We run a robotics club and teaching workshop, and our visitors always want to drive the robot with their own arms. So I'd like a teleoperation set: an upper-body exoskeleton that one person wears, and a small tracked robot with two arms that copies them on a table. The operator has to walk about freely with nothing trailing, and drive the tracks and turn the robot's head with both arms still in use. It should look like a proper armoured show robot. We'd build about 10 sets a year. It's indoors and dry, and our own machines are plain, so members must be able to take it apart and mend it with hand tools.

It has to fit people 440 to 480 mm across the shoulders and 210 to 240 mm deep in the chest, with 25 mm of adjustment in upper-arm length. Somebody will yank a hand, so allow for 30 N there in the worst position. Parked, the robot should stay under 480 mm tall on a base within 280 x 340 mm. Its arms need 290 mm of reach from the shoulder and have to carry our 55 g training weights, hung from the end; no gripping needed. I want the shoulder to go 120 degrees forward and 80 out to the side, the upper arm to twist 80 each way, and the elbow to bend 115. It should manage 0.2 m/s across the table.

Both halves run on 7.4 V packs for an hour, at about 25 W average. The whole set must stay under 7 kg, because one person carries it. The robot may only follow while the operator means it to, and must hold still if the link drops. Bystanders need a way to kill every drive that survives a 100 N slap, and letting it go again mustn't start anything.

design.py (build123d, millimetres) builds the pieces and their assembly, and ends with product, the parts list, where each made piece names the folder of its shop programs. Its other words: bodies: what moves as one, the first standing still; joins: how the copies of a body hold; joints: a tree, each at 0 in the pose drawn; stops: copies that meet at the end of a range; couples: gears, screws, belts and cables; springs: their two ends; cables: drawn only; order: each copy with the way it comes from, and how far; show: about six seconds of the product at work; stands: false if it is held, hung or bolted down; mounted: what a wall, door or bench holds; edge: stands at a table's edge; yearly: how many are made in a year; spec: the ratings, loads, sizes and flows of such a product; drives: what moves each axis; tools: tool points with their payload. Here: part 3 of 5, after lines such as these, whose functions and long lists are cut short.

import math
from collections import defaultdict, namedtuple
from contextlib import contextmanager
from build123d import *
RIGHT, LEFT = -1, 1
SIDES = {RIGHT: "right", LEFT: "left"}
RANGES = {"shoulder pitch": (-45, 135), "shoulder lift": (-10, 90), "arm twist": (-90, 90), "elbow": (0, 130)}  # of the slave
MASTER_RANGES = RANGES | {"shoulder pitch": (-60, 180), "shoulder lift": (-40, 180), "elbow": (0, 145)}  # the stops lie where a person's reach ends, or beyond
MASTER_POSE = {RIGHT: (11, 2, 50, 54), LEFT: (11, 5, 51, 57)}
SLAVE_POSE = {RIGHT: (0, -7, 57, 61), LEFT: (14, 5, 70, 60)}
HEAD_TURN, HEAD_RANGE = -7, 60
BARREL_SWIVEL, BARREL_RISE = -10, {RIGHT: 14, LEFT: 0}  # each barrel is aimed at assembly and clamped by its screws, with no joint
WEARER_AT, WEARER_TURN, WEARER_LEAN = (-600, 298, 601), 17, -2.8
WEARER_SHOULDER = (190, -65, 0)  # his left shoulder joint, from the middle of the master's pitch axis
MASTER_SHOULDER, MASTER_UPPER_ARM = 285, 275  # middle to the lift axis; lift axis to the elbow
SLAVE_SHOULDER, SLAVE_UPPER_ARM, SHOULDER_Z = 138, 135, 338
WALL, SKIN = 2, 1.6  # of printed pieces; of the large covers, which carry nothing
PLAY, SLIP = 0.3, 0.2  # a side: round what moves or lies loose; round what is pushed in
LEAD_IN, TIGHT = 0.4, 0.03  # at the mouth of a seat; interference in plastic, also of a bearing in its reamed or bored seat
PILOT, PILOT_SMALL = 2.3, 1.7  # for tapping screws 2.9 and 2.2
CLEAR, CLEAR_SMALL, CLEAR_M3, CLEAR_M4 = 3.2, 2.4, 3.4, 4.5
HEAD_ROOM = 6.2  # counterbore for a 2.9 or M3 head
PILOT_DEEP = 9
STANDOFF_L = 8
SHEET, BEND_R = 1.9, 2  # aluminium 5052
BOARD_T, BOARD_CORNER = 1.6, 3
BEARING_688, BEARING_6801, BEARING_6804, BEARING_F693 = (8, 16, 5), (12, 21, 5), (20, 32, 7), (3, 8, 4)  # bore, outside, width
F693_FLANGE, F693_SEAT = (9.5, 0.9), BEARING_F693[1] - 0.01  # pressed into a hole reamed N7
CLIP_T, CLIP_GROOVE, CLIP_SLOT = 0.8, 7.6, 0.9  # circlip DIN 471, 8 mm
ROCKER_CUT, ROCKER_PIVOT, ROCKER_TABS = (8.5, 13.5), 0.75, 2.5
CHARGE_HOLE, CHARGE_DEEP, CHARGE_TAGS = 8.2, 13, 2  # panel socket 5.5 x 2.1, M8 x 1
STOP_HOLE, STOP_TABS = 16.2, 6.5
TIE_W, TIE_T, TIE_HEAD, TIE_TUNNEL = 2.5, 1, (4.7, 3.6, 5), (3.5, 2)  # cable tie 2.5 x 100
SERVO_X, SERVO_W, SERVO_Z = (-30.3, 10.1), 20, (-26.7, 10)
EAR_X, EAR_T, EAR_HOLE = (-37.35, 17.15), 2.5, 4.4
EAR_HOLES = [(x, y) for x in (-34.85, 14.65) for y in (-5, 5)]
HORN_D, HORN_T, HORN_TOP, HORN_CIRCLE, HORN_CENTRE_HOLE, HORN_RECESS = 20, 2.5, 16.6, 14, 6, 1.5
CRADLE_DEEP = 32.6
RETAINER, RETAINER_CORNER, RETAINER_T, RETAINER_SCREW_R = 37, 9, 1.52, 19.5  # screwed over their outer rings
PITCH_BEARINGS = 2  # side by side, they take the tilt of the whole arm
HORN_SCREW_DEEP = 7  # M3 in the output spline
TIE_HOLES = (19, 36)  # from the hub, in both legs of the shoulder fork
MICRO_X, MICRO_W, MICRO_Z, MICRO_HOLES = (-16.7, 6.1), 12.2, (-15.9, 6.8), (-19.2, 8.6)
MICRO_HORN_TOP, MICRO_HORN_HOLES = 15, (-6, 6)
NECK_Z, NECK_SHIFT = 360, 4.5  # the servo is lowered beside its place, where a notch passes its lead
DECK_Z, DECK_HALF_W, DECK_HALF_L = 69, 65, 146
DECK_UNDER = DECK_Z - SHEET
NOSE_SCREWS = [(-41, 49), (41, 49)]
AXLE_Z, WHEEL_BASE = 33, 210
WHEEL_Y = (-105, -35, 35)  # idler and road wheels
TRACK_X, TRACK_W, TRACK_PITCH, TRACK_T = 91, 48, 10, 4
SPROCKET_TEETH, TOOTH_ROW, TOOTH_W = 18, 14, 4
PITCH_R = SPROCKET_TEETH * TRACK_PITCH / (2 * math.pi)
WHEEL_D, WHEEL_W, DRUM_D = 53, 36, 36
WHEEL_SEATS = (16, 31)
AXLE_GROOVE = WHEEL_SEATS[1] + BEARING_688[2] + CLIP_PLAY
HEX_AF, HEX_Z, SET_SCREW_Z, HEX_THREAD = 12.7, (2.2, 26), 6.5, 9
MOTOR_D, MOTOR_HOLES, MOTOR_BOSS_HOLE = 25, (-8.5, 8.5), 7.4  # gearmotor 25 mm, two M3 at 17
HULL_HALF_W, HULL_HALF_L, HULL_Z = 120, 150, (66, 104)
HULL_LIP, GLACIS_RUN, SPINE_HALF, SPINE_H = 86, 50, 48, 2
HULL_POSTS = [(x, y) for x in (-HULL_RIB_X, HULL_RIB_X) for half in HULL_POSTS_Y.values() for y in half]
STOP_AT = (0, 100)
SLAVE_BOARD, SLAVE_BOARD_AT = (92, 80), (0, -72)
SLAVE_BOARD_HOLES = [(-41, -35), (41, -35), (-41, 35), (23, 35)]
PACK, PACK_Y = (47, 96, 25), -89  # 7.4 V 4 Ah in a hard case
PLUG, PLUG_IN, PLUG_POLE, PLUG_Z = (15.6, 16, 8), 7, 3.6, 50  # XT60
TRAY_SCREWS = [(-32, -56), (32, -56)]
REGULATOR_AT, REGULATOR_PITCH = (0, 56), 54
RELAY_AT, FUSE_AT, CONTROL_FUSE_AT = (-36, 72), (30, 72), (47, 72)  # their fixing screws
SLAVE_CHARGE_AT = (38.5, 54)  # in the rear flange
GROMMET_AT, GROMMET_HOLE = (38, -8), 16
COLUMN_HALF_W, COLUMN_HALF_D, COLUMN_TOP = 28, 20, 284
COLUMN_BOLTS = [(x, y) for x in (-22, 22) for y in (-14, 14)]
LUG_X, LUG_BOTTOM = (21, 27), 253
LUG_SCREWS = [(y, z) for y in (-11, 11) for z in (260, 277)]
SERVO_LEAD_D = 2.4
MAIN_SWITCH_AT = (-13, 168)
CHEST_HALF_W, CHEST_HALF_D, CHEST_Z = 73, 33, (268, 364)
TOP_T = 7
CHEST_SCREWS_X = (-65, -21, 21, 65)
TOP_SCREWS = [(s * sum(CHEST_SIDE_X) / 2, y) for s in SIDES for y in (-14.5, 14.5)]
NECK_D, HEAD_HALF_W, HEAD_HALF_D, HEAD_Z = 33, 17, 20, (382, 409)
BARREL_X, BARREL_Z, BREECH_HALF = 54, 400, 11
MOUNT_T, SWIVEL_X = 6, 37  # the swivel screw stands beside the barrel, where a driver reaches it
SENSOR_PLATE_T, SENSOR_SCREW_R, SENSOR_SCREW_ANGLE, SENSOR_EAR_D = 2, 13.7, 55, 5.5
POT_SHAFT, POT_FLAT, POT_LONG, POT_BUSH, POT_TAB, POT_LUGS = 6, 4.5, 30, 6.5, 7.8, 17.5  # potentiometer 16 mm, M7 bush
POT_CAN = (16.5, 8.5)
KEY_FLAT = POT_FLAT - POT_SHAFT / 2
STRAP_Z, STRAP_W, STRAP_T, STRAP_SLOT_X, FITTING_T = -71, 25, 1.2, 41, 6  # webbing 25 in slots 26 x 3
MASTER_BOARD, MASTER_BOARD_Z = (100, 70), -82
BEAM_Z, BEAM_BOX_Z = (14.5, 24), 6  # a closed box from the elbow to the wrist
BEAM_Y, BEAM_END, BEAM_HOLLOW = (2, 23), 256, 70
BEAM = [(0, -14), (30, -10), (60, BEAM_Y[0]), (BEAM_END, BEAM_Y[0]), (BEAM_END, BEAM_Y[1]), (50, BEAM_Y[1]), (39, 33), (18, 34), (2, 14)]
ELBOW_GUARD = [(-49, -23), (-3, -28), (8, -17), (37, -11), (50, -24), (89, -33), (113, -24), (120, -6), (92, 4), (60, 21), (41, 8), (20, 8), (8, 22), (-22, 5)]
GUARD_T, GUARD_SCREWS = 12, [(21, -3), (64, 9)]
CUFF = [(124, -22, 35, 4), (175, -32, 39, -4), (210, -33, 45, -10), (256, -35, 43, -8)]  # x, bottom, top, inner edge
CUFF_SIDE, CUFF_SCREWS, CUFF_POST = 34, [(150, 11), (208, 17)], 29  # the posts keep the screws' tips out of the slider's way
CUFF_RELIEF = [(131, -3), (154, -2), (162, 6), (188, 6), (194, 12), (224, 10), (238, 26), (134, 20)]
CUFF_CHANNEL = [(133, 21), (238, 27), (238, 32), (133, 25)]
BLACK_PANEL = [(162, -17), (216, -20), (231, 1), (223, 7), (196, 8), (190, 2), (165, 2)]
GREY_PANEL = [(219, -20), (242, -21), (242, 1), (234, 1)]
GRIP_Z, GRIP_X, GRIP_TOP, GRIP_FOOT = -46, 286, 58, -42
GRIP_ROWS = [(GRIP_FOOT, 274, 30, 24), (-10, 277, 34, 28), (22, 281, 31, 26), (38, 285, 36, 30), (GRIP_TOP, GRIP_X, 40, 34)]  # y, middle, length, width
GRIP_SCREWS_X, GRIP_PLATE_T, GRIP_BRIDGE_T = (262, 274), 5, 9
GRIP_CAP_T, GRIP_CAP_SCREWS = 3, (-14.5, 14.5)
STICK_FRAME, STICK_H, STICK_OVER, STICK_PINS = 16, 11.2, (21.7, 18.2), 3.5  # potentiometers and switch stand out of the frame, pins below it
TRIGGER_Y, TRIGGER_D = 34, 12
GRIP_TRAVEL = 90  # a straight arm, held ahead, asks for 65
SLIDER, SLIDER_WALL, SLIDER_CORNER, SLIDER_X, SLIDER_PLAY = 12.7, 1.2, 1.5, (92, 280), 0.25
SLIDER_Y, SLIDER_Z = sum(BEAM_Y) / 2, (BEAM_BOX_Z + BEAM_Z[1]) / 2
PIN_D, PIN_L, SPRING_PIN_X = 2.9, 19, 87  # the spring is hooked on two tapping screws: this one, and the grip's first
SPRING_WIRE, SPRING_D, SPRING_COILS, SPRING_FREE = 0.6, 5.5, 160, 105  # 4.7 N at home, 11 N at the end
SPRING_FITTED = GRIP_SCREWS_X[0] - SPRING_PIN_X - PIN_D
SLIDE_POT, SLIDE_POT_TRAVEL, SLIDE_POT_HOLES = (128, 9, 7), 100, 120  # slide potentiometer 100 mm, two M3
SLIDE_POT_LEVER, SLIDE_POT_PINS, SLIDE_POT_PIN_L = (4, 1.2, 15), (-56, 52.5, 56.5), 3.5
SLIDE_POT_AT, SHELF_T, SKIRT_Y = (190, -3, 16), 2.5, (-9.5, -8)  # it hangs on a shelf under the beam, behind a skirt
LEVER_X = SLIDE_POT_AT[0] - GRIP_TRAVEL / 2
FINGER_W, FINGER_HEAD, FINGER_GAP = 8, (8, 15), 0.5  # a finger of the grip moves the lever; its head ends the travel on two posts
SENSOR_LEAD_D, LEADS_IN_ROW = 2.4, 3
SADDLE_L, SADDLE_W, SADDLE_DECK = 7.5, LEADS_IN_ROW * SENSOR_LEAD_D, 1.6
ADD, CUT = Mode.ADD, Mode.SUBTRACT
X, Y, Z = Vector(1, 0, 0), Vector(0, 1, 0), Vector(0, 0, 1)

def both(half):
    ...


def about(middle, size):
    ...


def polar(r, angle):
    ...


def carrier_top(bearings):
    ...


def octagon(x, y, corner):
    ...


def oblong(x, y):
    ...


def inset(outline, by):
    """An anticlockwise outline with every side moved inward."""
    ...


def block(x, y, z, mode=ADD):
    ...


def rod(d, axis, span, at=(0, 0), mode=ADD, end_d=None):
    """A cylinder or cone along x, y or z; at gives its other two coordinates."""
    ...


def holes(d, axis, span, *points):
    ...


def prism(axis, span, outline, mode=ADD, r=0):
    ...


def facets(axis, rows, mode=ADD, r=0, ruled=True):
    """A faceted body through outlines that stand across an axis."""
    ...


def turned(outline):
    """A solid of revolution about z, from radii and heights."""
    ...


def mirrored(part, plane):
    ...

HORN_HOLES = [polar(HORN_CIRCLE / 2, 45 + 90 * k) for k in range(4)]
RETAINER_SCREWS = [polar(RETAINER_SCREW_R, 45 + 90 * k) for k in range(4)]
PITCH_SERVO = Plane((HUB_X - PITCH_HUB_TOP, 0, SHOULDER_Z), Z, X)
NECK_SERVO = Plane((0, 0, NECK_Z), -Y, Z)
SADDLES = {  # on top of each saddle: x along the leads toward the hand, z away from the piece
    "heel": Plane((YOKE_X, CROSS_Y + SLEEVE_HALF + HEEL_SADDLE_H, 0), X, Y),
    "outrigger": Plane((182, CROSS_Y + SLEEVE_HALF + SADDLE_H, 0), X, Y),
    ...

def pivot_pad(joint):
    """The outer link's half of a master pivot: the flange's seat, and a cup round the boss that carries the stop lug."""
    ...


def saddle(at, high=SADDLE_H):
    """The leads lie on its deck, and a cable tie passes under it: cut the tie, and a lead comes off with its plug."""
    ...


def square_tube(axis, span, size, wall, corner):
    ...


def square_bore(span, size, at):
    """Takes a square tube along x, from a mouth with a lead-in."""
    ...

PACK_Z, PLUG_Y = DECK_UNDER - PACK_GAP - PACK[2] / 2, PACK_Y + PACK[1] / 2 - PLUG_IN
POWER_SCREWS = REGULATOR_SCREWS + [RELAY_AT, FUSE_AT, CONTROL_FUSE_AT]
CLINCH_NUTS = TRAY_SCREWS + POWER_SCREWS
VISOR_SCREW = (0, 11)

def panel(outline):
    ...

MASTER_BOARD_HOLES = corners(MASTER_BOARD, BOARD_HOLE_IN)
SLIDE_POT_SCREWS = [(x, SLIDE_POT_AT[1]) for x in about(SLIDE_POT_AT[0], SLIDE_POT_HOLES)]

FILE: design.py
def make_forearm_beam_right():
    (low, high), (inner, outer), (x, y, z) = BEAM_Y, BEAM_Z, SLIDE_POT_AT
    shelf, gate = about(x, 2 * (BEAM_END - x)), LEVER_X + FINGER_HEAD[0] / 2 + GRIP_TRAVEL
    with BuildPart() as beam:
        prism("z", BEAM_Z, BEAM, r=2)
        prism("z", (BEAM_BOX_Z, inner), [(12, -12), *BEAM[1:5], (59, high), (12, -10)])  # cut back where the elbow folds
        block(shelf, BEAM_Y, BEAM_Z)
        block(shelf, (SKIRT_Y[0], low), (z, z + SHELF_T))
        block(shelf, SKIRT_Y, (z - SLIDE_POT[2] - SLIDE_POT_PIN_L, z))
        for s in SIDES:  # posts that stop the finger's head
            block((gate, gate + 7), (y + s * (FINGER_W / 2 + FINGER_GAP), y + s * (FINGER_HEAD[1] / 2 + 1)), (z, outer + GRIP_PLATE_T))
        for at in CUFF_SCREWS:
            rod(7, "z", (outer, CUFF_POST), at)
        square_bore((BEAM_END, BEAM_HOLLOW), SLIDER + 2 * SLIDER_PLAY, (SLIDER_Y, SLIDER_Z))
        holes(6, "y", (low, SLIDER_Y), (BEAM_HOLLOW + 5, SLIDER_Z))  # powder outlet and vent
        holes(PILOT, "y", BEAM_Y, (SPRING_PIN_X, SLIDER_Z))
        block(about(x, GRIP_TRAVEL + SLIDE_POT_LEVER[0] + 4), about(y, SLIDE_POT_LEVER[1] + 1.2), (z, z + SHELF_T), CUT)
        holes(CLEAR_M3, "z", (z, z + SHELF_T), *SLIDE_POT_SCREWS)
        for name in ("beam", "skirt"):
            saddle(SADDLES[name])
        pivot_pad("elbow")
        holes(PILOT, "z", (outer, inner), *GUARD_SCREWS)
        holes(PILOT, "z", (CUFF_POST, SLIDER_Z), *CUFF_SCREWS)
    return beam.part


def make_grip_slider():
    with BuildPart() as slider:
        square_tube("x", SLIDER_X, SLIDER, SLIDER_WALL, SLIDER_CORNER)
        holes(PILOT, "z", both(SLIDER / 2), *[(x, 0) for x in GRIP_SCREWS_X])
    return slider.part


def make_slide_spring():
    return sleeve(SPRING_D, SPRING_D - 2 * SPRING_WIRE, (0, SPRING_FITTED))


def make_forearm_beam_left():
    return mirrored(make_forearm_beam_right(), Plane.XY)


def make_elbow_guard_right():
    near, far = BEAM_Z[1], BEAM_Z[1] + GUARD_T
    with BuildPart() as guard:
        facets("z", [(near, ELBOW_GUARD), (far - 6, ELBOW_GUARD), (far, inset(ELBOW_GUARD, 5))])
        facets("z", [(near, inset(ELBOW_GUARD, WALL)), (far - 6.7, inset(ELBOW_GUARD, WALL)), (far - WALL, inset(ELBOW_GUARD, 5.9))], CUT)
        prism("z", (far - 1, far + 1.2), inset(ELBOW_GUARD, 5.5)[1:7] + inset(ELBOW_GUARD, 8.5)[6:0:-1])  # step along the lower edge
        for at in GUARD_SCREWS:
            rod(9, "z", (near, far - 1), at)
        holes(CLEAR, "z", (near, far), *GUARD_SCREWS)
        holes(HEAD_ROOM, "z", (near + 3, far + WALL), *GUARD_SCREWS)
    return guard.part


def make_elbow_guard_left():
    return mirrored(make_elbow_guard_right(), Plane.XY)


def cuff_section(bottom, top, inner, grow=0):
    """A half cuff that lies along the outside of the wearer's forearm and curls over it."""
    line = [(bottom, 16), (bottom + 3, CUFF_SIDE - 6), (bottom + 11, CUFF_SIDE), (top - 13, CUFF_SIDE), (top - 3, CUFF_SIDE - 10), (top, 10), (top - 5, inner)][::-1]
    closed = line + [(bottom + 1, -60), (top - 20, -60)]
    return inset(closed, -grow)[:7] + inset(closed, WALL)[6::-1]


def make_forearm_shell_right():
    end, *last = CUFF[-1]
    with BuildPart() as shell:
        facets("x", [(x, cuff_section(*row)) for x, *row in CUFF])
        prism("x", (end - 11, end), cuff_section(*last, grow=3))  # wrist band
        facets("z", [(CUFF_SIDE - 1, CUFF_RELIEF), (CUFF_SIDE + 2, CUFF_RELIEF), (CUFF_SIDE + 4, inset(CUFF_RELIEF, 1.5))])
        prism("z", (BEAM_Z[1], CUFF_SIDE + 1), CUFF_CHANNEL, CUT)
        prism("z", (CUFF_SIDE + 3, CUFF_SIDE + 4), inset(CUFF_RELIEF, 3)[:6] + inset(CUFF_RELIEF, 4.2)[5::-1], CUT)  # follows the zigzag
        for at in CUFF_SCREWS:
            rod(9, "z", (CUFF_POST, CUFF_SIDE), at)
        holes(CLEAR, "z", (CUFF_POST, CUFF_SIDE + 4), *CUFF_SCREWS)
        holes(HEAD_ROOM, "z", (CUFF_POST + 3, CUFF_SIDE + 4), *CUFF_SCREWS)
    return shell.part


def make_forearm_shell_left():
    return mirrored(make_forearm_shell_right(), Plane.XY)


def make_black_panel():
    return panel(BLACK_PANEL)


def make_grey_panel():
    return panel(GREY_PANEL)


def grip_rows(inside=0):
    return [(y, oblong(about(x, long - 2 * inside), about(GRIP_Z, wide - 2 * inside))) for y, x, long, wide in GRIP_ROWS]


TRIGGER_X = GRIP_X + 19
GRIP_SCREWS, GRIP_SCREW_Z = [(x, SLIDER_Y) for x in GRIP_SCREWS_X], SLIDER_Z - SLIDER / 2 + PIN_L - 1


def make_grip_right():
    plate, under, wrist = (BEAM_Z[1], BEAM_Z[1] + GRIP_PLATE_T), GRIP_FOOT - GRIP_BRIDGE_T, (CUFF[-1][0] + 1.5, 277)
    nose, lane, finger = SLIDER_X[1] + WALL, SLIDE_POT_AT[1], (plate[0] + FINGER_GAP, plate[1])
    stick, frame = (GRIP_TOP - STICK_H, GRIP_TOP), STICK_FRAME + 2 * SLIP
    with BuildPart() as hollow:
        facets("y", grip_rows(WALL), r=10 - WALL, ruled=False)
        block(about(GRIP_X, 60), (stick[0] - STICK_PINS, GRIP_TOP), about(GRIP_Z, 60), CUT)
    with BuildPart() as grip:
        facets("y", grip_rows(), r=10, ruled=False)
        rod(TRIGGER_D + 5, "x", (GRIP_X, TRIGGER_X), (TRIGGER_Y, GRIP_Z))
        add(hollow.part, mode=CUT)
        block(wrist, (under, SLIDER_Y), (plate[0] - 4, plate[1]))
        prism("z", (SLIDER_Z - SLIDER / 2, plate[1]), [(BEAM_END, BEAM_Y[0]), (nose - 3, BEAM_Y[0]), (nose, BEAM_Y[0] + 3), (nose, BEAM_Y[1] - 3), (nose - 3, BEAM_Y[1]), (BEAM_END, BEAM_Y[1])])
        block((BEAM_END, SLIDER_X[1] + SLIP), about(SLIDER_Y, SLIDER + 2 * SLIP), about(SLIDER_Z, SLIDER), CUT)  # straddles the slider
        holes(5, "x", (SLIDER_X[1], nose), (SLIDER_Y, SLIDER_Z))  # a wire through here draws the spring's hook under the first screw
        block((LEVER_X, wrist[0]), about(lane, FINGER_W), finger)
        block(about(LEVER_X, FINGER_HEAD[0]), about(lane, FINGER_HEAD[1]), finger)
        block(about(LEVER_X, SLIDE_POT_LEVER[0] + 2 * SLIP), about(lane, SLIDE_POT_LEVER[1] + 2 * SLIP), finger, CUT)
        prism("y", (under, GRIP_FOOT), [(wrist[0], plate[0]), (wrist[0], GRIP_Z - 13), (291, GRIP_Z - 13), (291, GRIP_Z + 8), (wrist[1], -10), (wrist[1], plate[0])])
        block(about(GRIP_X, frame), stick, about(GRIP_Z, frame), CUT)  # the stick's frame stands on the four corners
        for long, wide in ((STICK_OVER[0] + 1, 12.6), (12.6, 2 * STICK_OVER[1] - STICK_FRAME + 1)):
            block(about(GRIP_X, long), (stick[0] - STICK_PINS - 2, GRIP_TOP), about(GRIP_Z, wide), CUT)
        prism("y", (under, GRIP_FOOT), oblong(about(GRIP_ROWS[0][1], 19), about(GRIP_Z, 7)), CUT, r=1)  # passes the lead's XH plug
        saddle(SADDLES["grip"])
        holes(TRIGGER_D + PLAY, "x", (GRIP_X, TRIGGER_X), (TRIGGER_Y, GRIP_Z))
        holes(PILOT_SMALL, "y", (GRIP_TOP, GRIP_TOP - PILOT_DEEP), *[(GRIP_X + x, GRIP_Z) for x in GRIP_CAP_SCREWS])
        holes(CLEAR, "z", (SLIDER_Z, plate[1]), *GRIP_SCREWS)
        holes(HEAD_ROOM, "z", (GRIP_SCREW_Z, plate[1]), *GRIP_SCREWS)
    return grip.part


def make_grip_left():
    return mirrored(make_grip_right(), Plane.XY)


def make_grip_cap():
    with BuildPart() as cap:
        prism("z", (0, GRIP_CAP_T), oblong(both(GRIP_ROWS[-1][2] / 2), both(GRIP_ROWS[-1][3] / 2)), r=10)
        chamfer(cap.edges().group_by(Axis.Z)[-1], 1.2)
        holes(15, "z", (0, GRIP_CAP_T))
        holes(CLEAR_SMALL, "z", (0, GRIP_CAP_T), *[(x, 0) for x in GRIP_CAP_SCREWS])
    return cap.part


def bare_board(size, screws):
    with BuildPart() as board:
        prism("z", (0, BOARD_T), oblong(both(size[0] / 2), both(size[1] / 2)), r=BOARD_CORNER)
        holes(3.2, "z", (0, BOARD_T), *screws)
    return board.part


def make_master_board():
    return bare_board(MASTER_BOARD, MASTER_BOARD_HOLES)


def make_slave_board():
    return bare_board(SLAVE_BOARD, SLAVE_BOARD_HOLES)

# ================================================================ bought parts
def hexagon(across, span, mode=ADD):
    prism("z", span, [polar(across / math.sqrt(3), 60 * k) for k in range(6)], mode)


def tapping_screw(d, length):
    head, high = 0.95 * d, 0.83 * d
    with BuildPart() as screw:
        turned([(0, -length), (0.1 * d, -length), (d / 2, 0.8 * d - length), (d / 2, 0), (head, 0), (head, 0.58 * high), (0.65 * head, high), (0, high)])
        for wide, deep in ((0.5 * d, 0.12 * d), (0.12 * d, 0.5 * d)):
            block(both(wide), both(deep), (0.45 * high, high), CUT)
    return screw.part


def button_screw(d, length):
    head, high = 0.95 * d, 0.55 * d
    with BuildPart() as screw:
        turned([(0, -length), (0.38 * d, -length), (d / 2, 0.12 * d - length), (d / 2, 0), (head, 0), (head, 0.15 * high), (0.9 * head, 0.4 * high), (0.42 * head, high), (0, high)])
        hexagon(0.63 * d, (0.35 * high, high), CUT)
    return screw.part


def make_neck_screw():
    with BuildPart() as screw:
        turned([(0, -6), (0.75, -6), (1, -5.76), (1, 0), (2, 0), (2, 0.7), (1.2, 1.6), (0, 1.6)])
        for wide, deep in ((1, 0.25), (0.25, 1)):
            block(both(wide), both(deep), (0.7, 1.6), CUT)
    return screw.part


def set_screw(length):
    with BuildPart() as screw:
        turned([(0, -length), (1.15, -length), (1.5, 0.36 - length), (1.5, 0), (0, 0)])
        hexagon(1.5, (-0.39 * length, 0), CUT)
    return screw.part


def sleeve(outside, bore, span):
    with BuildPart() as ring:
        rod(outside, "z", span)
        holes(bore, "z", span)
    return ring.part


def clinch_nut(d, shank, body, high):
    with BuildPart() as nut:
        turned([(d / 2, -0.9), (shank / 2, -0.9), (shank / 2, 0), (body / 2, 0), (body / 2, high), (d / 2, high)])
    return nut.part


def race(size):
    return size[0] + 0.32 * (size[1] - size[0])


def inner_ring(size):
    return sleeve(race(size), size[0], (0, size[2]))


def outer_ring(size):
    return sleeve(size[1], race(size) + 0.4, (0, size[2]))


def make_idler_outer_ring():
    bore, outside, wide = race(BEARING_F693) / 2 + 0.1, BEARING_F693[1] / 2, BEARING_F693[2]
    flange, under = F693_FLANGE[0] / 2, wide - F693_FLANGE[1]
    with BuildPart() as ring:
        turned([(bore, 0.3), (3.3, 0.3), (3.3, 0), (outside, 0), (outside, under), (flange, under), (flange, wide), (3.3, wide), (3.3, wide - 0.3), (bore, wide - 0.3)])
    return ring.part


def circlip(groove, thick, lug, eye_d):
    inner, wide = groove / 2, 2 * eye_d
    eyes = [(x, -math.sqrt((inner + lug - eye_d) ** 2 - x**2)) for x in both(1.75 * eye_d)]
    with BuildPart() as ring:
        with BuildSketch():
            with Locations((0, 0.3)):
                Circle(inner + 1.5 * thick)
            with Locations([(x, -0.6 * inner) for x, _ in eyes]):
                Rectangle(wide, inner + lug, align=(Align.CENTER, Align.MAX))
            Circle(inner + lug, mode=Mode.INTERSECT)
            Circle(inner, mode=CUT)
            Rectangle(1.5 * eye_d, 2 * groove, align=(Align.CENTER, Align.MAX), mode=CUT)
            with Locations(eyes):
                Circle(eye_d / 2, mode=CUT)
        extrude(amount=thick)
    return ring.part


def make_servo_case():
    with BuildPart() as case:
        prism("z", SERVO_Z, oblong(SERVO_X, both(SERVO_W / 2)), r=1)
        prism("z", (0, EAR_T), oblong(EAR_X, both(SERVO_W / 2)), r=1.6)
        rod(13, "z", (SERVO_Z[1], 11.6))
        rod(10, "z", (SERVO_Z[1], 11.6), (-8, 0))
        holes(EAR_HOLE, "z", (0, EAR_T), *EAR_HOLES)
        holes(6.1, "z", (5, 11.6))
    return case.part


def make_servo_output():
    recess, floor = HORN_CENTRE_HOLE / 2, HORN_TOP - HORN_RECESS
    with BuildPart() as output:  # spline and disc horn
        turned([(0, 5.1), (2.95, 5.1), (2.95, 12.1), (4.5, 12.1), (4.5, HORN_TOP - HORN_T), (HORN_D / 2, HORN_TOP - HORN_T), (HORN_D / 2, HORN_TOP), (recess, HORN_TOP), (recess, floor), (0, floor)])
        holes(3, "z", (HORN_TOP - HORN_T, HORN_TOP), *HORN_HOLES)
        holes(3, "z", (floor - HORN_SCREW_DEEP, floor))
    return output.part


def make_micro_servo_case():
    with BuildPart() as case:
        prism("z", MICRO_Z, oblong(MICRO_X, both(MICRO_W / 2)), r=0.6)
        prism("z", (0, EAR_T), oblong((MICRO_HOLES[0] - 2.25, MICRO_HOLES[1] + 2.25), both(MICRO_W / 2)), r=1)
        rod(11.6, "z", (MICRO_Z[1], 10.8))
        rod(5.6, "z", (MICRO_Z[1], 10.8), (-6.6, 0))
        holes(2.3, "z", (0, EAR_T), *[(x, 0) for x in MICRO_HOLES])
        holes(5, "z", (5, 10.8))
    return case.part


def make_micro_servo_output():
    with BuildPart() as output:
        turned([(0, 5.1), (2.4, 5.1), (2.4, 11.3), (3.6, 11.3), (3.6, MICRO_HORN_TOP), (0, MICRO_HORN_TOP)])
        prism("z", (13, MICRO_HORN_TOP), oblong(both(9), both(3)), r=2.5)
        holes(2, "z", (13, MICRO_HORN_TOP), *[(x, 0) for x in MICRO_HORN_HOLES])
    return output.part


def make_gearmotor():
    with BuildPart() as motor:
        turned([(0, -52), (12.2, -52), (12.2, -21), (MOTOR_D / 2, -21), (MOTOR_D / 2, 0), (3.5, 0), (3.5, 2.5), (0, 2.5)])
        holes(4.1, "z", (-8, 2.5))
        holes(3, "z", (-6, 0), *[(x, 0) for x in MOTOR_HOLES])
        for x in (-9, 9):
            block(about(x, 0.5), both(1.2), (-55, -52))
    return motor.part


def make_gearmotor_shaft():
    with BuildPart() as shaft:
        rod(4, "z", (-7.9, 12))
        block((1.5, 2), both(2), (4, 12), CUT)
    return shaft.part


def on_track(run):
    """The place of a link: x across the track, y along it, z outward from the wheels' centre line."""
    arc = math.pi * PITCH_R
    half, run = divmod(run, arc + WHEEL_BASE)
    along = Pos(0, WHEEL_BASE / 2) * Rot(-math.degrees(run / PITCH_R), 0, 0) if run < arc else Pos(0, WHEEL_BASE / 2 + arc - run) * Rot(180, 0, 0)
    return Rot(180 * half, 0, 0) * along


def make_track():
    links, inner = SPROCKET_TEETH + 2 * WHEEL_BASE // TRACK_PITCH, WHEEL_D / 2
    with BuildPart() as track:
        with BuildSketch(Plane.YZ):
            SlotCenterToCenter(WHEEL_BASE, WHEEL_D + 2 * TRACK_T)
            SlotCenterToCenter(WHEEL_BASE, WHEEL_D, mode=CUT)
        extrude(amount=TRACK_W / 2, both=True)
        with Locations([on_track((k + 0.5) * TRACK_PITCH) for k in range(links)]):
            block(both(TRACK_W / 2), both(1.5), (inner + 1, AXLE_Z))  # cleat
            block(both(2.5), both(2), (inner - 6, inner + 1))  # guide horn
        with Locations([on_track(k * TRACK_PITCH) for k in range(links)]):
            for x in both(TOOTH_ROW):
                block(about(x, TOOTH_W + 1), both(2.7), (inner - 1, AXLE_Z), CUT)  # window for a tooth
    return track.part


def make_pot_body():
    can, deep = POT_CAN[0] / 2, POT_CAN[1]
    with BuildPart() as body:
        turned([(0, -deep), (can - 0.8, -deep), (can, 0.8 - deep), (can, 0), (3.5, 0), (3.5, POT_BUSH), (0, POT_BUSH)])
        block((5 - POT_LUGS, 0), both(7), (-3.3, -1.9))
        for y in (-5, 0, 5):
            block((-POT_LUGS, 0), about(y, 2.2), (-3.8, -3.3))
        block(both(1.2), about(POT_TAB, 0.9), (-0.5, 1.5))
        holes(POT_SHAFT + 0.12, "z", (-1.5, POT_BUSH))
    return body.part


def make_pot_shaft():
    with BuildPart() as shaft:
        turned([(0, -1.4), (POT_SHAFT / 2, -1.4), (POT_SHAFT / 2, POT_LONG - 0.5), (POT_SHAFT / 2 - 0.5, POT_LONG), (0, POT_LONG)])
        block((KEY_FLAT, POT_SHAFT), both(POT_SHAFT), (POT_LONG - 12, POT_LONG), CUT)
    return shaft.part


def make_pot_nut():
    with BuildPart() as nut:
        rod(11.6, "z", (SENSOR_PLATE_T, SENSOR_PLATE_T + 0.5))
        hexagon(10, (SENSOR_PLATE_T + 0.5, SENSOR_PLATE_T + 2.5))
        holes(7, "z", (0, 7))
    return nut.part


def make_slide_pot_body():
    (long, wide, deep), run = SLIDE_POT, SLIDE_POT_TRAVEL + SLIDE_POT_LEVER[0]
    with BuildPart() as body:
        block(both(long / 2), both(wide / 2), (-1, 0))  # steel cover
        block(both(SLIDE_POT_HOLES / 2 - 2), both(wide / 2), (-deep, 0))
        block(both(run / 2 + 2.5), both(wide / 2 - 1), (1.6 - deep, -1), CUT)
        block(both(run / 2 + 0.5), both(SLIDE_POT_LEVER[1] / 2 + PLAY), (-1, 0), CUT)
        holes(3, "z", (-1, 0), *[(x, 0) for x in both(SLIDE_POT_HOLES / 2)])
        for x in SLIDE_POT_PINS:
            block(about(x, 0.8), both(0.2), (-deep - SLIDE_POT_PIN_L, -deep))
    return body.part


def make_slide_pot_lever():
    long, thick, high = SLIDE_POT_LEVER
    with BuildPart() as lever:
        block(about(-SLIDE_POT_TRAVEL / 2, long + 4), both(SLIDE_POT[1] / 2 - 1.1), (-3.5, -1.1))  # carries the wipers
        block(about(-SLIDE_POT_TRAVEL / 2, long), both(thick / 2), (-3.5, high))
        chamfer(lever.edges().group_by(Axis.Z)[-1], 0.3)
    return lever.part


def pack(size):
    with BuildPart() as battery:
        Box(*size)
        fillet(battery.edges(), 2)
    return battery.part


PLUG_OUTLINE = octagon(both(PLUG[0] / 2), both(PLUG[2] / 2), 1)


def make_battery_plug():
    with BuildPart() as plug:
        prism("y", (0, PLUG[1]), PLUG_OUTLINE)
        holes(3.5, "y", (0, PLUG[1]), *[(x, 0) for x in both(PLUG_POLE)])
    return plug.part


def make_slave_battery():
    with BuildPart() as battery:
        add(pack(PACK))
        prism("y", (PLUG_Y - PACK_Y, PACK[1] / 2), [(x, z + PLUG_Z - PACK_Z) for x, z in inset(PLUG_OUTLINE, TIGHT / 2)], CUT)
    return battery.part


def make_cable_tie():
    inside, deep = TIE_HOLES[1] - TIE_HOLES[0] - 2, WALL + SERVO_LEAD_D
    with BuildPart() as tie:  # through two holes of a wall whose outer face is y = 0, and round the leads behind it
        prism("z", both(1.25), oblong(both(inside / 2 + 1), (-deep - 1, 1)), r=1)
        block(both(inside / 2), (-deep, 0), both(1.25), CUT)
        block((inside / 2 - 2.5, inside / 2 + 2), (0, 3.5), both(2.2))
    return tie.part


def lead_tie(rows):
    half, high = SADDLE_W / 2, rows * SENSOR_LEAD_D
    with BuildPart() as tie:  # drawn tight round a saddle's deck and the leads on it
        prism("x", both(TIE_W / 2), oblong(both(half + TIE_T), (-SADDLE_DECK - TIE_T, high + TIE_T)), r=TIE_T)
        block(both(TIE_HEAD[0] / 2), (-half - TIE_HEAD[1], -half), (-SADDLE_DECK, TIE_HEAD[2] - SADDLE_DECK))
        block(both(TIE_W / 2), both(half), (-SADDLE_DECK, high), CUT)
    return tie.part


def make_regulator():
    with BuildPart() as unit:  # hangs under the deck, which cools it
        block(both(18), both(REGULATOR_PITCH / 2 + 4), (-2, 0))
        block(both(18), both(REGULATOR_PITCH / 2 - 5), (-18, -2))
        for x in range(-15, 16, 6):
            block(about(x, 1.5), both(REGULATOR_PITCH / 2 - 5), (-26, -18))
        holes(CLEAR_M3, "z", (-2, 0), *[(0, y) for y in both(REGULATOR_PITCH / 2)])
    return unit.part


def make_relay():
    with BuildPart() as relay:
        block(both(7), (-8, 5), (-2, 0))
        block(both(13), (-32, -6), (-26, 0))
        for x, z in ((-8, -7), (8, -7), (-8, -19), (8, -19)):
            block(about(x, 0.8), (-41, -32), about(z, 6.3))
        holes(CLEAR_M3, "z", (-2, 0))
    return relay.part


def make_fuse_holder():
    with BuildPart() as holder:
        block(both(6), (-8, 5), (-2, 0))
        block(both(7), (-34, -6), (-22, 0))
        block(both(2.5), (-30, -10), (-30, -22))
        for z in (-7, -17):
            block(both(0.4), (-41, -34), about(z, 6.3))
        holes(CLEAR_M3, "z", (-2, 0))
    return holder.part


def make_grommet():
    with BuildPart() as grommet:
        turned([(6, -4), (9.5, -4), (9.5, -2), (GROMMET_HOLE / 2, -2), (GROMMET_HOLE / 2, 0), (9.5, 0), (9.5, 2), (6, 2)])
        fillet(grommet.edges().filter_by(GeomType.CIRCLE).sort_by(SortBy.RADIUS)[-4:], 0.8)
    return grommet.part


def make_stop_body():
    with BuildPart() as body:
        turned([(0, -9.5), (8, -9.5), (8, 0), (10, 0), (10, 4), (9, 5), (6.7, 5), (6.7, 0), (0, 0)])
    return body.part


def make_stop_head():
    with BuildPart() as head:
        rod(30, "z", (13, 27))
        fillet(head.edges().group_by(Axis.Z)[-1], 7)
        fillet(head.edges().group_by(Axis.Z)[0], 1.5)
        rod(13.2, "z", (4.2, 13))
    return head.part


def make_stop_contacts():
    with BuildPart() as contacts:
        prism("z", (-15.5, -9.5), oblong(both(10), both(10)), r=2)
        block(both(4.4), both(8.9), (-28, -15.5))
        for y in both(STOP_TABS):
            block(both(1.4), about(y, 0.5), (-34, -28))
    return contacts.part


def rocker_body(cut):
    long, wide = cut[1] / 2 - 0.15, cut[0] / 2 - 0.15
    with BuildPart() as body:
        prism("z", (0, 1.5), oblong(both(long + 1), both(wide + 1.15)), r=1)
        block(both(long), both(wide), (-10.5, 0))
        prism("y", both(2), [(-long - 0.6, -WALL), (-long, -7), (long, -7), (long + 0.6, -WALL)])  # barbs
        block(both(long - 1), both(wide - 0.7), (-5, 1.5), CUT)
        holes(1.3, "y", both(wide - 0.2), (0, ROCKER_PIVOT))
        for x in both(ROCKER_TABS):
            block(about(x, 0.8), both(1.4), (-16.5, -10.5))
    return body.part


def rocker_paddle(cut):
    long, wide = cut[1] / 2 - 1.3, cut[0] / 2 - 1
    with BuildPart() as rocker:
        rod(2 * long, "y", both(wide), (0, ROCKER_PIVOT))
        prism("y", both(wide), [(-long, 1.8), (0, 1.8), (long, 1.8 + 0.4 * long), (long, 2 * long), (-long, 2 * long)], CUT)
        block(both(long), both(wide), (-long, -2), CUT)
        rod(1.2, "y", both(wide + 0.55), (0, ROCKER_PIVOT))
    return rocker.part


def make_charge_socket():
    with BuildPart() as socket:
        turned([(0, -9), (3.25, -9), (3.25, -8), (4, -8), (4, 0), (5, 0), (5, 1.5), (4.5, 2), (2.9, 2), (2.9, -7), (1, -7), (1, 0.5), (0, 1)])
        for x in both(CHARGE_TAGS):
            block(about(x, 0.5), both(1.1), (-CHARGE_DEEP, -9))
    return socket.part


def make_charge_socket_nut():
    with BuildPart() as nut:
        hexagon(10, (-2, 0))
        holes(8, "z", (-2, 0))
    return nut.part


def make_stick_body():
    half, low = STICK_FRAME / 2, -STICK_H
    with BuildPart() as body:
        block(both(half), both(half), (low, 0))
        block(both(STICK_OVER[0] / 2), both(5), (low, -1))  # potentiometer and switch
        block(both(5), (0, STICK_OVER[1] - half), (low, -1))  # second potentiometer
        for k in (-2.5, 0, 2.5):
            for at in ((-half - 1.2, k), (half + 1.2, k), (k, half + 1.2)):
                rod(0.9, "z", (low - STICK_PINS, low), at)
        with Locations((0, 0, -4)):
            Sphere(4.1, mode=CUT)
        rod(4.6, "z", (-2, 0), mode=CUT, end_d=7)
    return body.part


def make_stick():
    with BuildPart() as stick:
        with Locations((0, 0, -4)):
            Sphere(4)
        turned([(0, -2), (1.7, -2), (1.7, 11), (6, 13), (7, 15), (6, 17), (0, 16)])
    return stick.part


def make_trigger_body():
    with BuildPart() as body:
        turned([(0, -14), (TRIGGER_D / 2, -14), (TRIGGER_D / 2, 0), (7.5, 0), (7, 2), (4.6, 2), (4.6, -5), (0, -5)])
    return body.part


def make_trigger():
    with BuildPart() as button:
        turned([(0, -3), (4.5, -3), (4.5, 5), (3.5, 6), (0, 6.3)])
    return button.part


def make_chest_strap():
    half, deep = STRAP_SLOT_X - 1.5, FITTING_T / 2 + 0.1
    with BuildPart() as strap:  # runs round the bars of both buckles
        prism("z", both(STRAP_W / 2), oblong(both(half + STRAP_T), both(deep + STRAP_T)), r=STRAP_T)
        block(both(half), both(deep), both(STRAP_W / 2), CUT)
        face = -deep - STRAP_T
        loop = [(-24, face), (-24, face - 9), (-14, face - 9), (8, face - 2 * STRAP_T), (12, face - 2 * STRAP_T), (12, face)]
        block((0, half - 3), (face - STRAP_T, face), both(STRAP_W / 2))  # the tail, which ends in a sewn loop to pull it by
        prism("z", both(STRAP_W / 2), loop, r=1)
        prism("z", both(STRAP_W / 2), [(-24 + STRAP_T, face - STRAP_T), (-24 + STRAP_T, face - 9 + STRAP_T), (-14.2, face - 9 + STRAP_T), (7.8, face - STRAP_T)], CUT, r=0.4)
    return strap.part


# ================================================================ where each copy sits, and the order of assembly
Link = namedtuple("Link", "body at flip")  # flip mirrors what is drawn for one side to the other
SAME = (1, 1, 1)
places, bodies, joins, joints, drives, order = defaultdict(list), defaultdict(list), [], [], [], []
benches = [order]
FIRST_MOVES = {"shoulder lift": {"shoulder pitch": 125, "arm twist": 0, "elbow": 0}, "elbow": {"arm twist": 0}}  # of the master


def way(link, direction):
    return (Location((0, 0, 0), link.at.orientation) * Pos(*(f * v for f, v in zip(link.flip, direction)))).position


def point(link, at):
    return link.at.position + way(link, at)


def seat(link, at, z=Z, x=None):
    """The place of a symmetric piece in a link."""
    if isinstance(at, Plane):
        at, z, x = at.origin, at.z_dir, at.x_dir
    return Plane(point(link, at), way(link, x or (Y if abs(Vector(z).X) > 0.9 else X)), way(link, z)).location


def either_side(link, s):
    """The place of a piece that is turned half round for the other side."""
    return link.at * Rot(0, 0, 0 if s == LEFT else 180)


def up(at):
    return Plane(at).z_dir


def flipped(at, z=0, xy=(0, 0)):
    return at * Pos(*xy, z) * Rot(180, 0, 0)


def fit(piece, at, link):
    places[piece].append(at)
    bodies[link.body].append(copy := f"{piece}-{len(places[piece])}")
    return copy


def put(copies, direction=None, travel=40, **how):
    step = {"put": [copies] if isinstance(copies, str) else copies, **how}
    benches[-1].append(step if direction is None else {**step, "from": list(direction), "travel": travel})
    return copies


@contextmanager
def aside(name, direction=None, travel=60, **how):
    benches.append([])
    yield
    steps = benches.pop()
    benches[-1].append({"group": name, "steps": steps})
    put("@" + name, direction, travel, **how)


def screws(piece, seats, link, travel=22):
    return put([fit(piece, at, link) for at in seats], up(seats[0]), travel)


def held(piece, at, link, host, how, direction=None, travel=20):
    copy = put(fit(piece, at, link), direction or up(at), travel)
    joins.append([copy, host, how])
    return copy


def bearing(piece, at, housing, outer_link, inner_link, direction, travel=20):
    """Presses a bearing into its seat without adhesive, so that a hand puller frees it, and gives the inner ring."""
    outer, inner = put([fit(f"{piece} outer ring", at, outer_link), fit(f"{piece} inner ring", at, inner_link)], direction, travel)
    joins.append([outer, housing, "press"])
    return inner


def hinge(name, on, moves, at, axis, **more):
    joints.append({"name": name, "type": "hinge", "on": on.body, "moves": moves.body, "at": list(at), "axis": list(axis), **more})


def arm_places(root, s, shoulder, upper_arm, pose):
    pitch, lift, twist, bend = pose
    first = root * Rot(-pitch, 0, 0) * Pos(s * shoulder, 0, 0)
    second = first * Rot(0, -s * lift, 0)
    third = second * Rot(0, 0, -s * twist)
    return first, second, third, third * Pos(0, 0, -upper_arm) * Rot(-bend, 0, 0) * Plane((0, 0, 0), -Z, -X).location


def wearer_angles(pose, slide):
    """What the master sends. Its five sensors give the place of the hand; the wearer's elbow bends as far as that distance from his
    shoulder asks, about the master's elbow axis. The slave copies these angles, not the master's own."""
    fore, upper, lower = arm_places(Location(), LEFT, MASTER_SHOULDER, MASTER_UPPER_ARM, pose)[-1], MASTER_UPPER_ARM, GRIP_X
    hand = (fore * Pos(GRIP_X + slide, 0, -GRIP_Z)).position - Vector(WEARER_SHOULDER)
    bend = math.acos(min(1, (hand.length**2 - upper**2 - lower**2) / (2 * upper * lower)))
    axis = hand.cross(Plane(fore).z_dir).cross(hand).normalized()
    along = hand.normalized().rotate(Axis((0, 0, 0), axis), -math.degrees(math.atan2(lower * math.sin(bend), upper + lower * math.cos(bend))))
    pitch, lift = math.degrees(math.atan2(-along.Y, -along.Z)), math.degrees(math.asin(along.X))
    untwisted = Plane(arm_places(Location(), LEFT, 0, upper, (pitch, lift, 0, 0))[1])
    return pitch, lift, math.degrees(math.atan2(axis.dot(untwisted.y_dir), -axis.dot(untwisted.x_dir))), math.degrees(bend)


def arm(half, root, s, shoulder, upper_arm, pose):
    """The four links of an arm in its pose, and their joints."""
    first, second, third, fourth = arm_places(root, s, shoulder, upper_arm, pose)
    name, drawn = f"{half} {SIDES[s]}", dict(zip(RANGES, pose))
    links = [Link(f"{name} {part}", at, (s, 1, 1)) for part, at in (("shoulder", first), ("upper arm", second), ("elbow link", third))] + [Link(f"{name} forearm", fourth, (1, 1, -s))]
    axes = (-Plane(first).x_dir, Plane(second).y_dir * -s, Plane(third).z_dir * -s, -Plane(third).x_dir)
    # The master's pivots turn freely, and the wearer's arm holds them; he turns his forearm ahead of his chest before he folds it right up,
    # and raises his arm before he swings it across the harness.
    # The slave's ranges hold for each axis alone. Its forearm is longer than the elbow stands above the hull, so the controller works out
    # where forearm and tip will be, and holds the last pose that keeps them 10 clear of hull, column, chest and the other arm,
    # and while the tracks run also 90 above the table, whose rim is 80 high; a weight hung from the tip counts as part of it.
    for (joint, ends), on, moves, axis, angle in zip((MASTER_RANGES if half == "master" else RANGES).items(), [BASE] + links, links, axes, pose):
        after = {f"{name} {other}": goal - drawn[other] for other, goal in FIRST_MOVES.get(joint, {}).items()}
        more = {} if half == "slave" else {"holds_by": "hand"} | ({"after": after} if after else {})
        hinge(f"{name} {joint}", on, moves, moves.at.position, axis, range=[end - angle for end in ends], **more)
    return links


# Base and harness are two devices that nothing but the radio joins; they share the still body
BASE = Link("frames", Location(), SAME)
HARNESS = Link("frames", Location(WEARER_AT) * Rot(0, 0, WEARER_TURN) * Rot(0, WEARER_LEAN, 0), SAME)
bodies[BASE.body] = []
SLAVE_ARMS = {s: arm("slave", Pos(0, 0, SHOULDER_Z), s, SLAVE_SHOULDER, SLAVE_UPPER_ARM, SLAVE_POSE[s]) for s in SIDES}
MASTER_ARMS = {s: arm("master", HARNESS.at, s, MASTER_SHOULDER, MASTER_UPPER_ARM, MASTER_POSE[s]) for s in SIDES}
GRIPS = {s: links[-1]._replace(body=f"master {SIDES[s]} grip") for s, links in MASTER_ARMS.items()}
couples, stops, springs = [], [], []


def sided(link, s):
    return link._replace(flip=(s, 1, 1))


def rocker_switch(name, at, host, pieces=("Rocker switch", "Rocker")):
    rocker = Link(name, at, SAME)
    joins.append([put([fit(pieces[0], at, BASE), fit(pieces[1], at, rocker)], up(at), 20)[0], host, "snap"])
    hinge(name, BASE, rocker, point(rocker, (0, 0, ROCKER_PIVOT)), way(rocker, Y), range=[0, 22])


def charge_socket(at, panel):
    put(fit("Charge socket", at, BASE), up(at), 20)
    put(fit("Charge socket nut", at * Pos(0, 0, -panel), BASE), -up(at), 14)


def build_track(s):
    side, name = sided(BASE, s), SIDES[s]
    drive = Link(f"{name} sprocket", Location(), SAME)
    rear = seat(side, (DECK_HALF_W, WHEEL_BASE / 2, AXLE_Z), X, -Z)
    motor = seat(side, (DECK_HALF_W - SHEET, WHEEL_BASE / 2, AXLE_Z), X, Y)
    unit = put([fit("Gearmotor", motor, BASE), fit("Gearmotor shaft", rear * Pos(0, 0, -SHEET), drive)], path=[[-s * 12.5, 0, 0], [0, 0, -50]])
    screws("Motor screw, thread lock", [motor * Pos(x, 0, SHEET) for x in MOTOR_HOLES], BASE)
    put(fit("Sprocket hub", rear * Rot(0, 0, -90), drive), X * s, 20)
    screws("Set screw, thread lock", [rear * Pos(6.5, 0, SET_SCREW_Z) * Rot(0, 90, 0)], drive)
    sprocket = put(fit("Sprocket", rear * Rot(0, 0, 90), drive), X * s, 30)
    screws("Axle screw, thread lock", [rear * Pos(0, 0, HEX_Z[1] + 4)], drive)
    hinge(f"{name} track", BASE, drive, rear.position, X)
    drives.append({"joint": f"{name} track", "by": unit, "rated": 0.25, "peak": 0.45, "speed": 600})  # the peak is what the bridge's current limit leaves
    wheels = []
    for y, role in zip(WHEEL_Y, ("idler", "front road wheel", "rear road wheel")):
        at, wheel = seat(side, (DECK_HALF_W, y, AXLE_Z), X), Link(f"{name} {role}", Location(), SAME)
        axle = put(fit("Axle", at, BASE), X * s, 20)
        screws("Axle screw, thread lock", [flipped(at, -SHEET)], BASE)
        with aside(wheel.body, X * s, 45):
            copy = put(fit("Wheel", at, wheel))
            for z, end in zip(WHEEL_SEATS, (-1, 1)):
                joins.append([bearing("Bearing 688", at * Pos(0, 0, z), copy, wheel, BASE, X * s * end), axle, "press"])
        put(fit("Circlip", at * Pos(0, 0, AXLE_GROOVE + (CLIP_SLOT - CLIP_T) / 2), BASE), X * s, 15)
        hinge(wheel.body, BASE, wheel, at.position, X)
        wheels.append((wheel.body, copy))
    track = put(fit("Track", Pos(s * TRACK_X, 0, AXLE_Z), BASE), in_place="wound")  # laid round the wheels and closed by a hinge pin; its links are one band
    couples.extend({"follows": joint, "drive": f"{name} track", "between": [copy, sprocket], "belt": track} for joint, copy in wheels)


def build_base():
    chassis = put(fit("Chassis", Location(), BASE))
    for x, y in CLINCH_NUTS:
        held("Clinch nut", Pos(x, y, DECK_Z), BASE, chassis, "press")
    posts = [Pos(*SLAVE_BOARD_AT) * Pos(x, y, DECK_UNDER) for x, y in SLAVE_BOARD_HOLES]
    for at in posts:
        held("Standoff", at, BASE, chassis, "press", -Z)
    for s in SIDES:
        held("Grommet", Pos(s * GROMMET_AT[0], GROMMET_AT[1], DECK_Z), BASE, chassis, "snap")
        build_track(s)
    with aside("column", Z):
        column = put(fit("Column", Location(), BASE))
        for at in COLUMN_BOLTS:
            held("Insert", flipped(Location(), DECK_Z, at), BASE, column, "press")  # all inserts are melted in
    screws("Frame screw", [flipped(Location(), DECK_UNDER, at) for at in COLUMN_BOLTS], BASE)
    put(fit("Slave board", Pos(*SLAVE_BOARD_AT, DECK_UNDER + STANDOFF_L), BASE), Z)
    screws("Board screw", [at * Pos(0, 0, STANDOFF_L + BOARD_T) for at in posts], BASE)
    for piece, at in (("Regulator", REGULATOR_AT), ("Relay", RELAY_AT), ("Fuse holder", FUSE_AT), ("Control fuse holder", CONTROL_FUSE_AT)):
        put(fit(piece, Pos(*at, DECK_UNDER), BASE), -Z, 60)
    screws("Mounting screw", [flipped(Location(), DECK_UNDER - 2, at) for at in POWER_SCREWS], BASE)
    charge_socket(seat(BASE, (SLAVE_CHARGE_AT[0], DECK_HALF_L, SLAVE_CHARGE_AT[1]), Y, Z), SHEET)
    put(fit("Hull front", Location(), BASE), -Y, 160)
    with aside("hull rear", Y, 160):
        put(fit("Hull rear", Location(), BASE))
        stop, head = Pos(*STOP_AT, HULL_Z[1] + SPINE_H), Link("stop button", Location(), SAME)
        put([fit("Stop button", stop, BASE), fit("Stop button head", stop, head)], Z, 20)
        put(fit("Stop button nut", stop, BASE), -Z, 15)
        put(fit("Stop button contacts", stop, BASE), -Z, 15)
        joints.append({"name": "stop button", "type": "slide", "on": BASE.body, "moves": head.body, "at": list(stop.position), "axis": [0, 0, -1], "range": [0, 4]})
    screws("Screw 2.9 x 9.5", [flipped(Location(), DECK_UNDER, at) for at in HULL_POSTS], BASE)
    rocker_switch("slave switch", seat(BASE, (MAIN_SWITCH_AT[0], -COLUMN_HALF_D, MAIN_SWITCH_AT[1]), -Y, Z), column)
    held("Battery pad", seat(BASE, (0, PACK_Y, DECK_UNDER), -Z, Y), BASE, chassis, "glue")
    with aside("battery tray", -Z):
        put(fit("Battery tray", Location(), BASE))
        battery = put(fit("Slave battery", Pos(0, PACK_Y, PACK_Z), BASE), Z)
    screws("Mounting screw", [flipped(Location(), DECK_UNDER - 3, at) for at in TRAY_SCREWS], BASE)
    screws("Screw 2.9 x 9.5", [seat(BASE, (x, -DECK_HALF_L, z), -Y) for x, z in NOSE_SCREWS], BASE)
    held("Battery plug", Pos(0, PLUG_Y, PLUG_Z), BASE, battery, "press", Y, 12)  # pulled off by hand for transport; its sprung pins hold it


SERVOS = {"shoulder pitch": "Shoulder servo", "shoulder lift": "Shoulder servo", "arm twist": "Arm servo", "elbow": "Arm servo"}
RATINGS = {"Shoulder servo": {"rated": 0.7, "peak": 1.8, "speed": 330}, "Arm servo": {"rated": 0.35, "peak": 1.0, "speed": 350}}  # at 6 V


def servo(s, joint, case, case_link, output, output_link, overhung, **way_in):
    kind = SERVOS[joint]
    unit = put([fit(kind, case, case_link), fit(f"{kind} horn", output, output_link)], **way_in)
    screws("Screw 2.9 x 9.5", [flipped(case, 0, at) if overhung else case * Pos(*at, EAR_T) for at in EAR_HOLES], case_link)
    drives.append({"joint": f"slave {SIDES[s]} {joint}", "by": unit, **RATINGS[kind]})


def centre_screw(output, link):
    screws("Horn screw, thread lock", [output * Pos(0, 0, HORN_TOP - HORN_RECESS)], link, 40)


def hub_in_carrier(piece, bearings, carrier_copy, case, case_link, output, output_link):
    """Hub, bearings and horn cup go in as one, before the servo; the cup then centres the horn, and the ear screws are tightened last."""
    horn, top = output * Pos(0, 0, HORN_TOP), case * Pos(0, 0, carrier_top(bearings))
    with aside(f"{output_link.body} hub", up(case), 25):
        hub = put(fit(piece, horn, output_link))
        rings = [bearing("Hub bearing", case * Pos(0, 0, carrier_top(k)), carrier_copy, case_link, output_link, -up(case)) for k in reversed(range(bearings))]
        held("Horn cup", horn, output_link, rings[-1], "press", -up(case))
    joins.extend([hub, ring, "press"] for ring in rings)
    put(fit("Bearing retainer", top, case_link), up(case), 25)
    screws("Screw 2.2 x 9.5", [top * Pos(*at, RETAINER_T) for at in RETAINER_SCREWS], case_link)


def fork_on_hub(pieces, screw, output, link, level):
    centre_screw(output, link)
    brackets = [put(fit(piece, output * Pos(0, 0, level), link), up(output), 75) for piece in pieces]
    screws(screw, [output * Pos(*at, level + SHEET * len(pieces)) for at in HORN_HOLES], link, 95)
    return brackets[-1]


def close_fork(copy, output, fork_link, cradle_link):
    centre_screw(output, fork_link)
    screws("Horn screw, thread lock", [output * Pos(*at, HORN_TOP + SHEET) for at in HORN_HOLES], fork_link)
    idler = flipped(output, -CRADLE_DEEP - 0.6)
    bearing("Idler bearing", idler, copy, fork_link, cradle_link, up(idler))
    screws("Screw 2.9 x 9.5", [idler * Pos(0, 0, BEARING_F693[2])], cradle_link)


def pitch_output(s):
    return seat(SLAVE_ARMS[s][0], (PITCH_SERVO.origin.X - SLAVE_SHOULDER, 0, 0), X, -Y)


def build_torso():
    top = CHEST_Z[1]
    for s, name in SIDES.items():
        side, shoulder = sided(BASE, s), SLAVE_ARMS[s][0]
        case = seat(side, PITCH_SERVO)
        with aside(f"{name} chest side", X * s):
            copy = put(fit("Chest side", either_side(BASE, s), BASE))
            hub_in_carrier("Shoulder hub", PITCH_BEARINGS, copy, case, BASE, pitch_output(s), shoulder)
            servo(s, "shoulder pitch", case, BASE, pitch_output(s), shoulder, overhung=True, direction=X * -s)
        screws("Screw 2.9 x 13", [seat(side, (LUG_X[1], y, z), X) for y, z in LUG_SCREWS], BASE)
    neck, head = NECK_SERVO.location, Link("head", Rot(0, 0, HEAD_TURN), SAME)
    with aside("chest top", Z):
        put(fit("Chest top", Location(), BASE))
        unit = put([fit("Neck servo", neck, BASE), fit("Neck servo horn", head.at * Pos(0, 0, NECK_Z), head)], path=[[NECK_SHIFT, 0, 0], [0, 0, 30]])
        screws("Screw 2.2 x 9.5", [neck * Pos(x, 0, EAR_T) for x in MICRO_HOLES], BASE)
    screws("Screw 2.9 x 9.5", [Pos(x, y, top - TOP_T + 3.5) for x, y in TOP_SCREWS], BASE)
    for piece, end in (("Chest shell", -1), ("Chest back", 1)):
        put(fit(piece, Rot(0, 0, 90 + 90 * end), BASE), Y * end, 50)
        screws("Screw 2.9 x 9.5", [seat(BASE, (x, end * CHEST_HALF_D, top - TOP_T / 2), Y * end) for x in CHEST_SCREWS_X], BASE)
    put(fit("Head", head.at, head), Z, 20)
    screws("Neck screw, thread lock", [head.at * Pos(x, 0, NECK_Z + MICRO_HORN_TOP + 4) for x in MICRO_HORN_HOLES], head)
    put(fit("Visor", head.at, head), way(head, (0, -0.6, 0.8)))
    screws("Screw 2.9 x 9.5", [head.at * Pos(*VISOR_SCREW, HEAD_Z[1])], head)
    hinge("head pan", BASE, head, neck.position, Z, range=[end - HEAD_TURN for end in both(HEAD_RANGE)])
    drives.append({"joint": "head pan", "by": unit, "rated": 0.06, "peak": 0.18, "speed": 500})
    for s, name in SIDES.items():
        swivel = Pos(s * SWIVEL_X, 0, top) * Rot(0, 0, BARREL_SWIVEL)
        foot = Link(BASE.body, swivel * Pos(s * (BARREL_X - SWIVEL_X), 0), (s, 1, 1))
        put(fit("Barrel mount", either_side(foot, s), BASE), Z, 20)
        aim = foot.at * Pos(0, 0, BARREL_Z - top) * Rot(-BARREL_RISE[s], 0, 0)
        with aside(f"{name} barrel", Z):
            held("Sight", aim, BASE, put(fit("Barrel", aim, BASE)), "glue")
        screws("Screw 2.9 x 13", [seat(foot, (BREECH_HALF + MOUNT_T, 0, BARREL_Z - top), X)], BASE)
        screws("Screw 2.9 x 9.5", [swivel * Pos(0, 0, 3)], BASE)
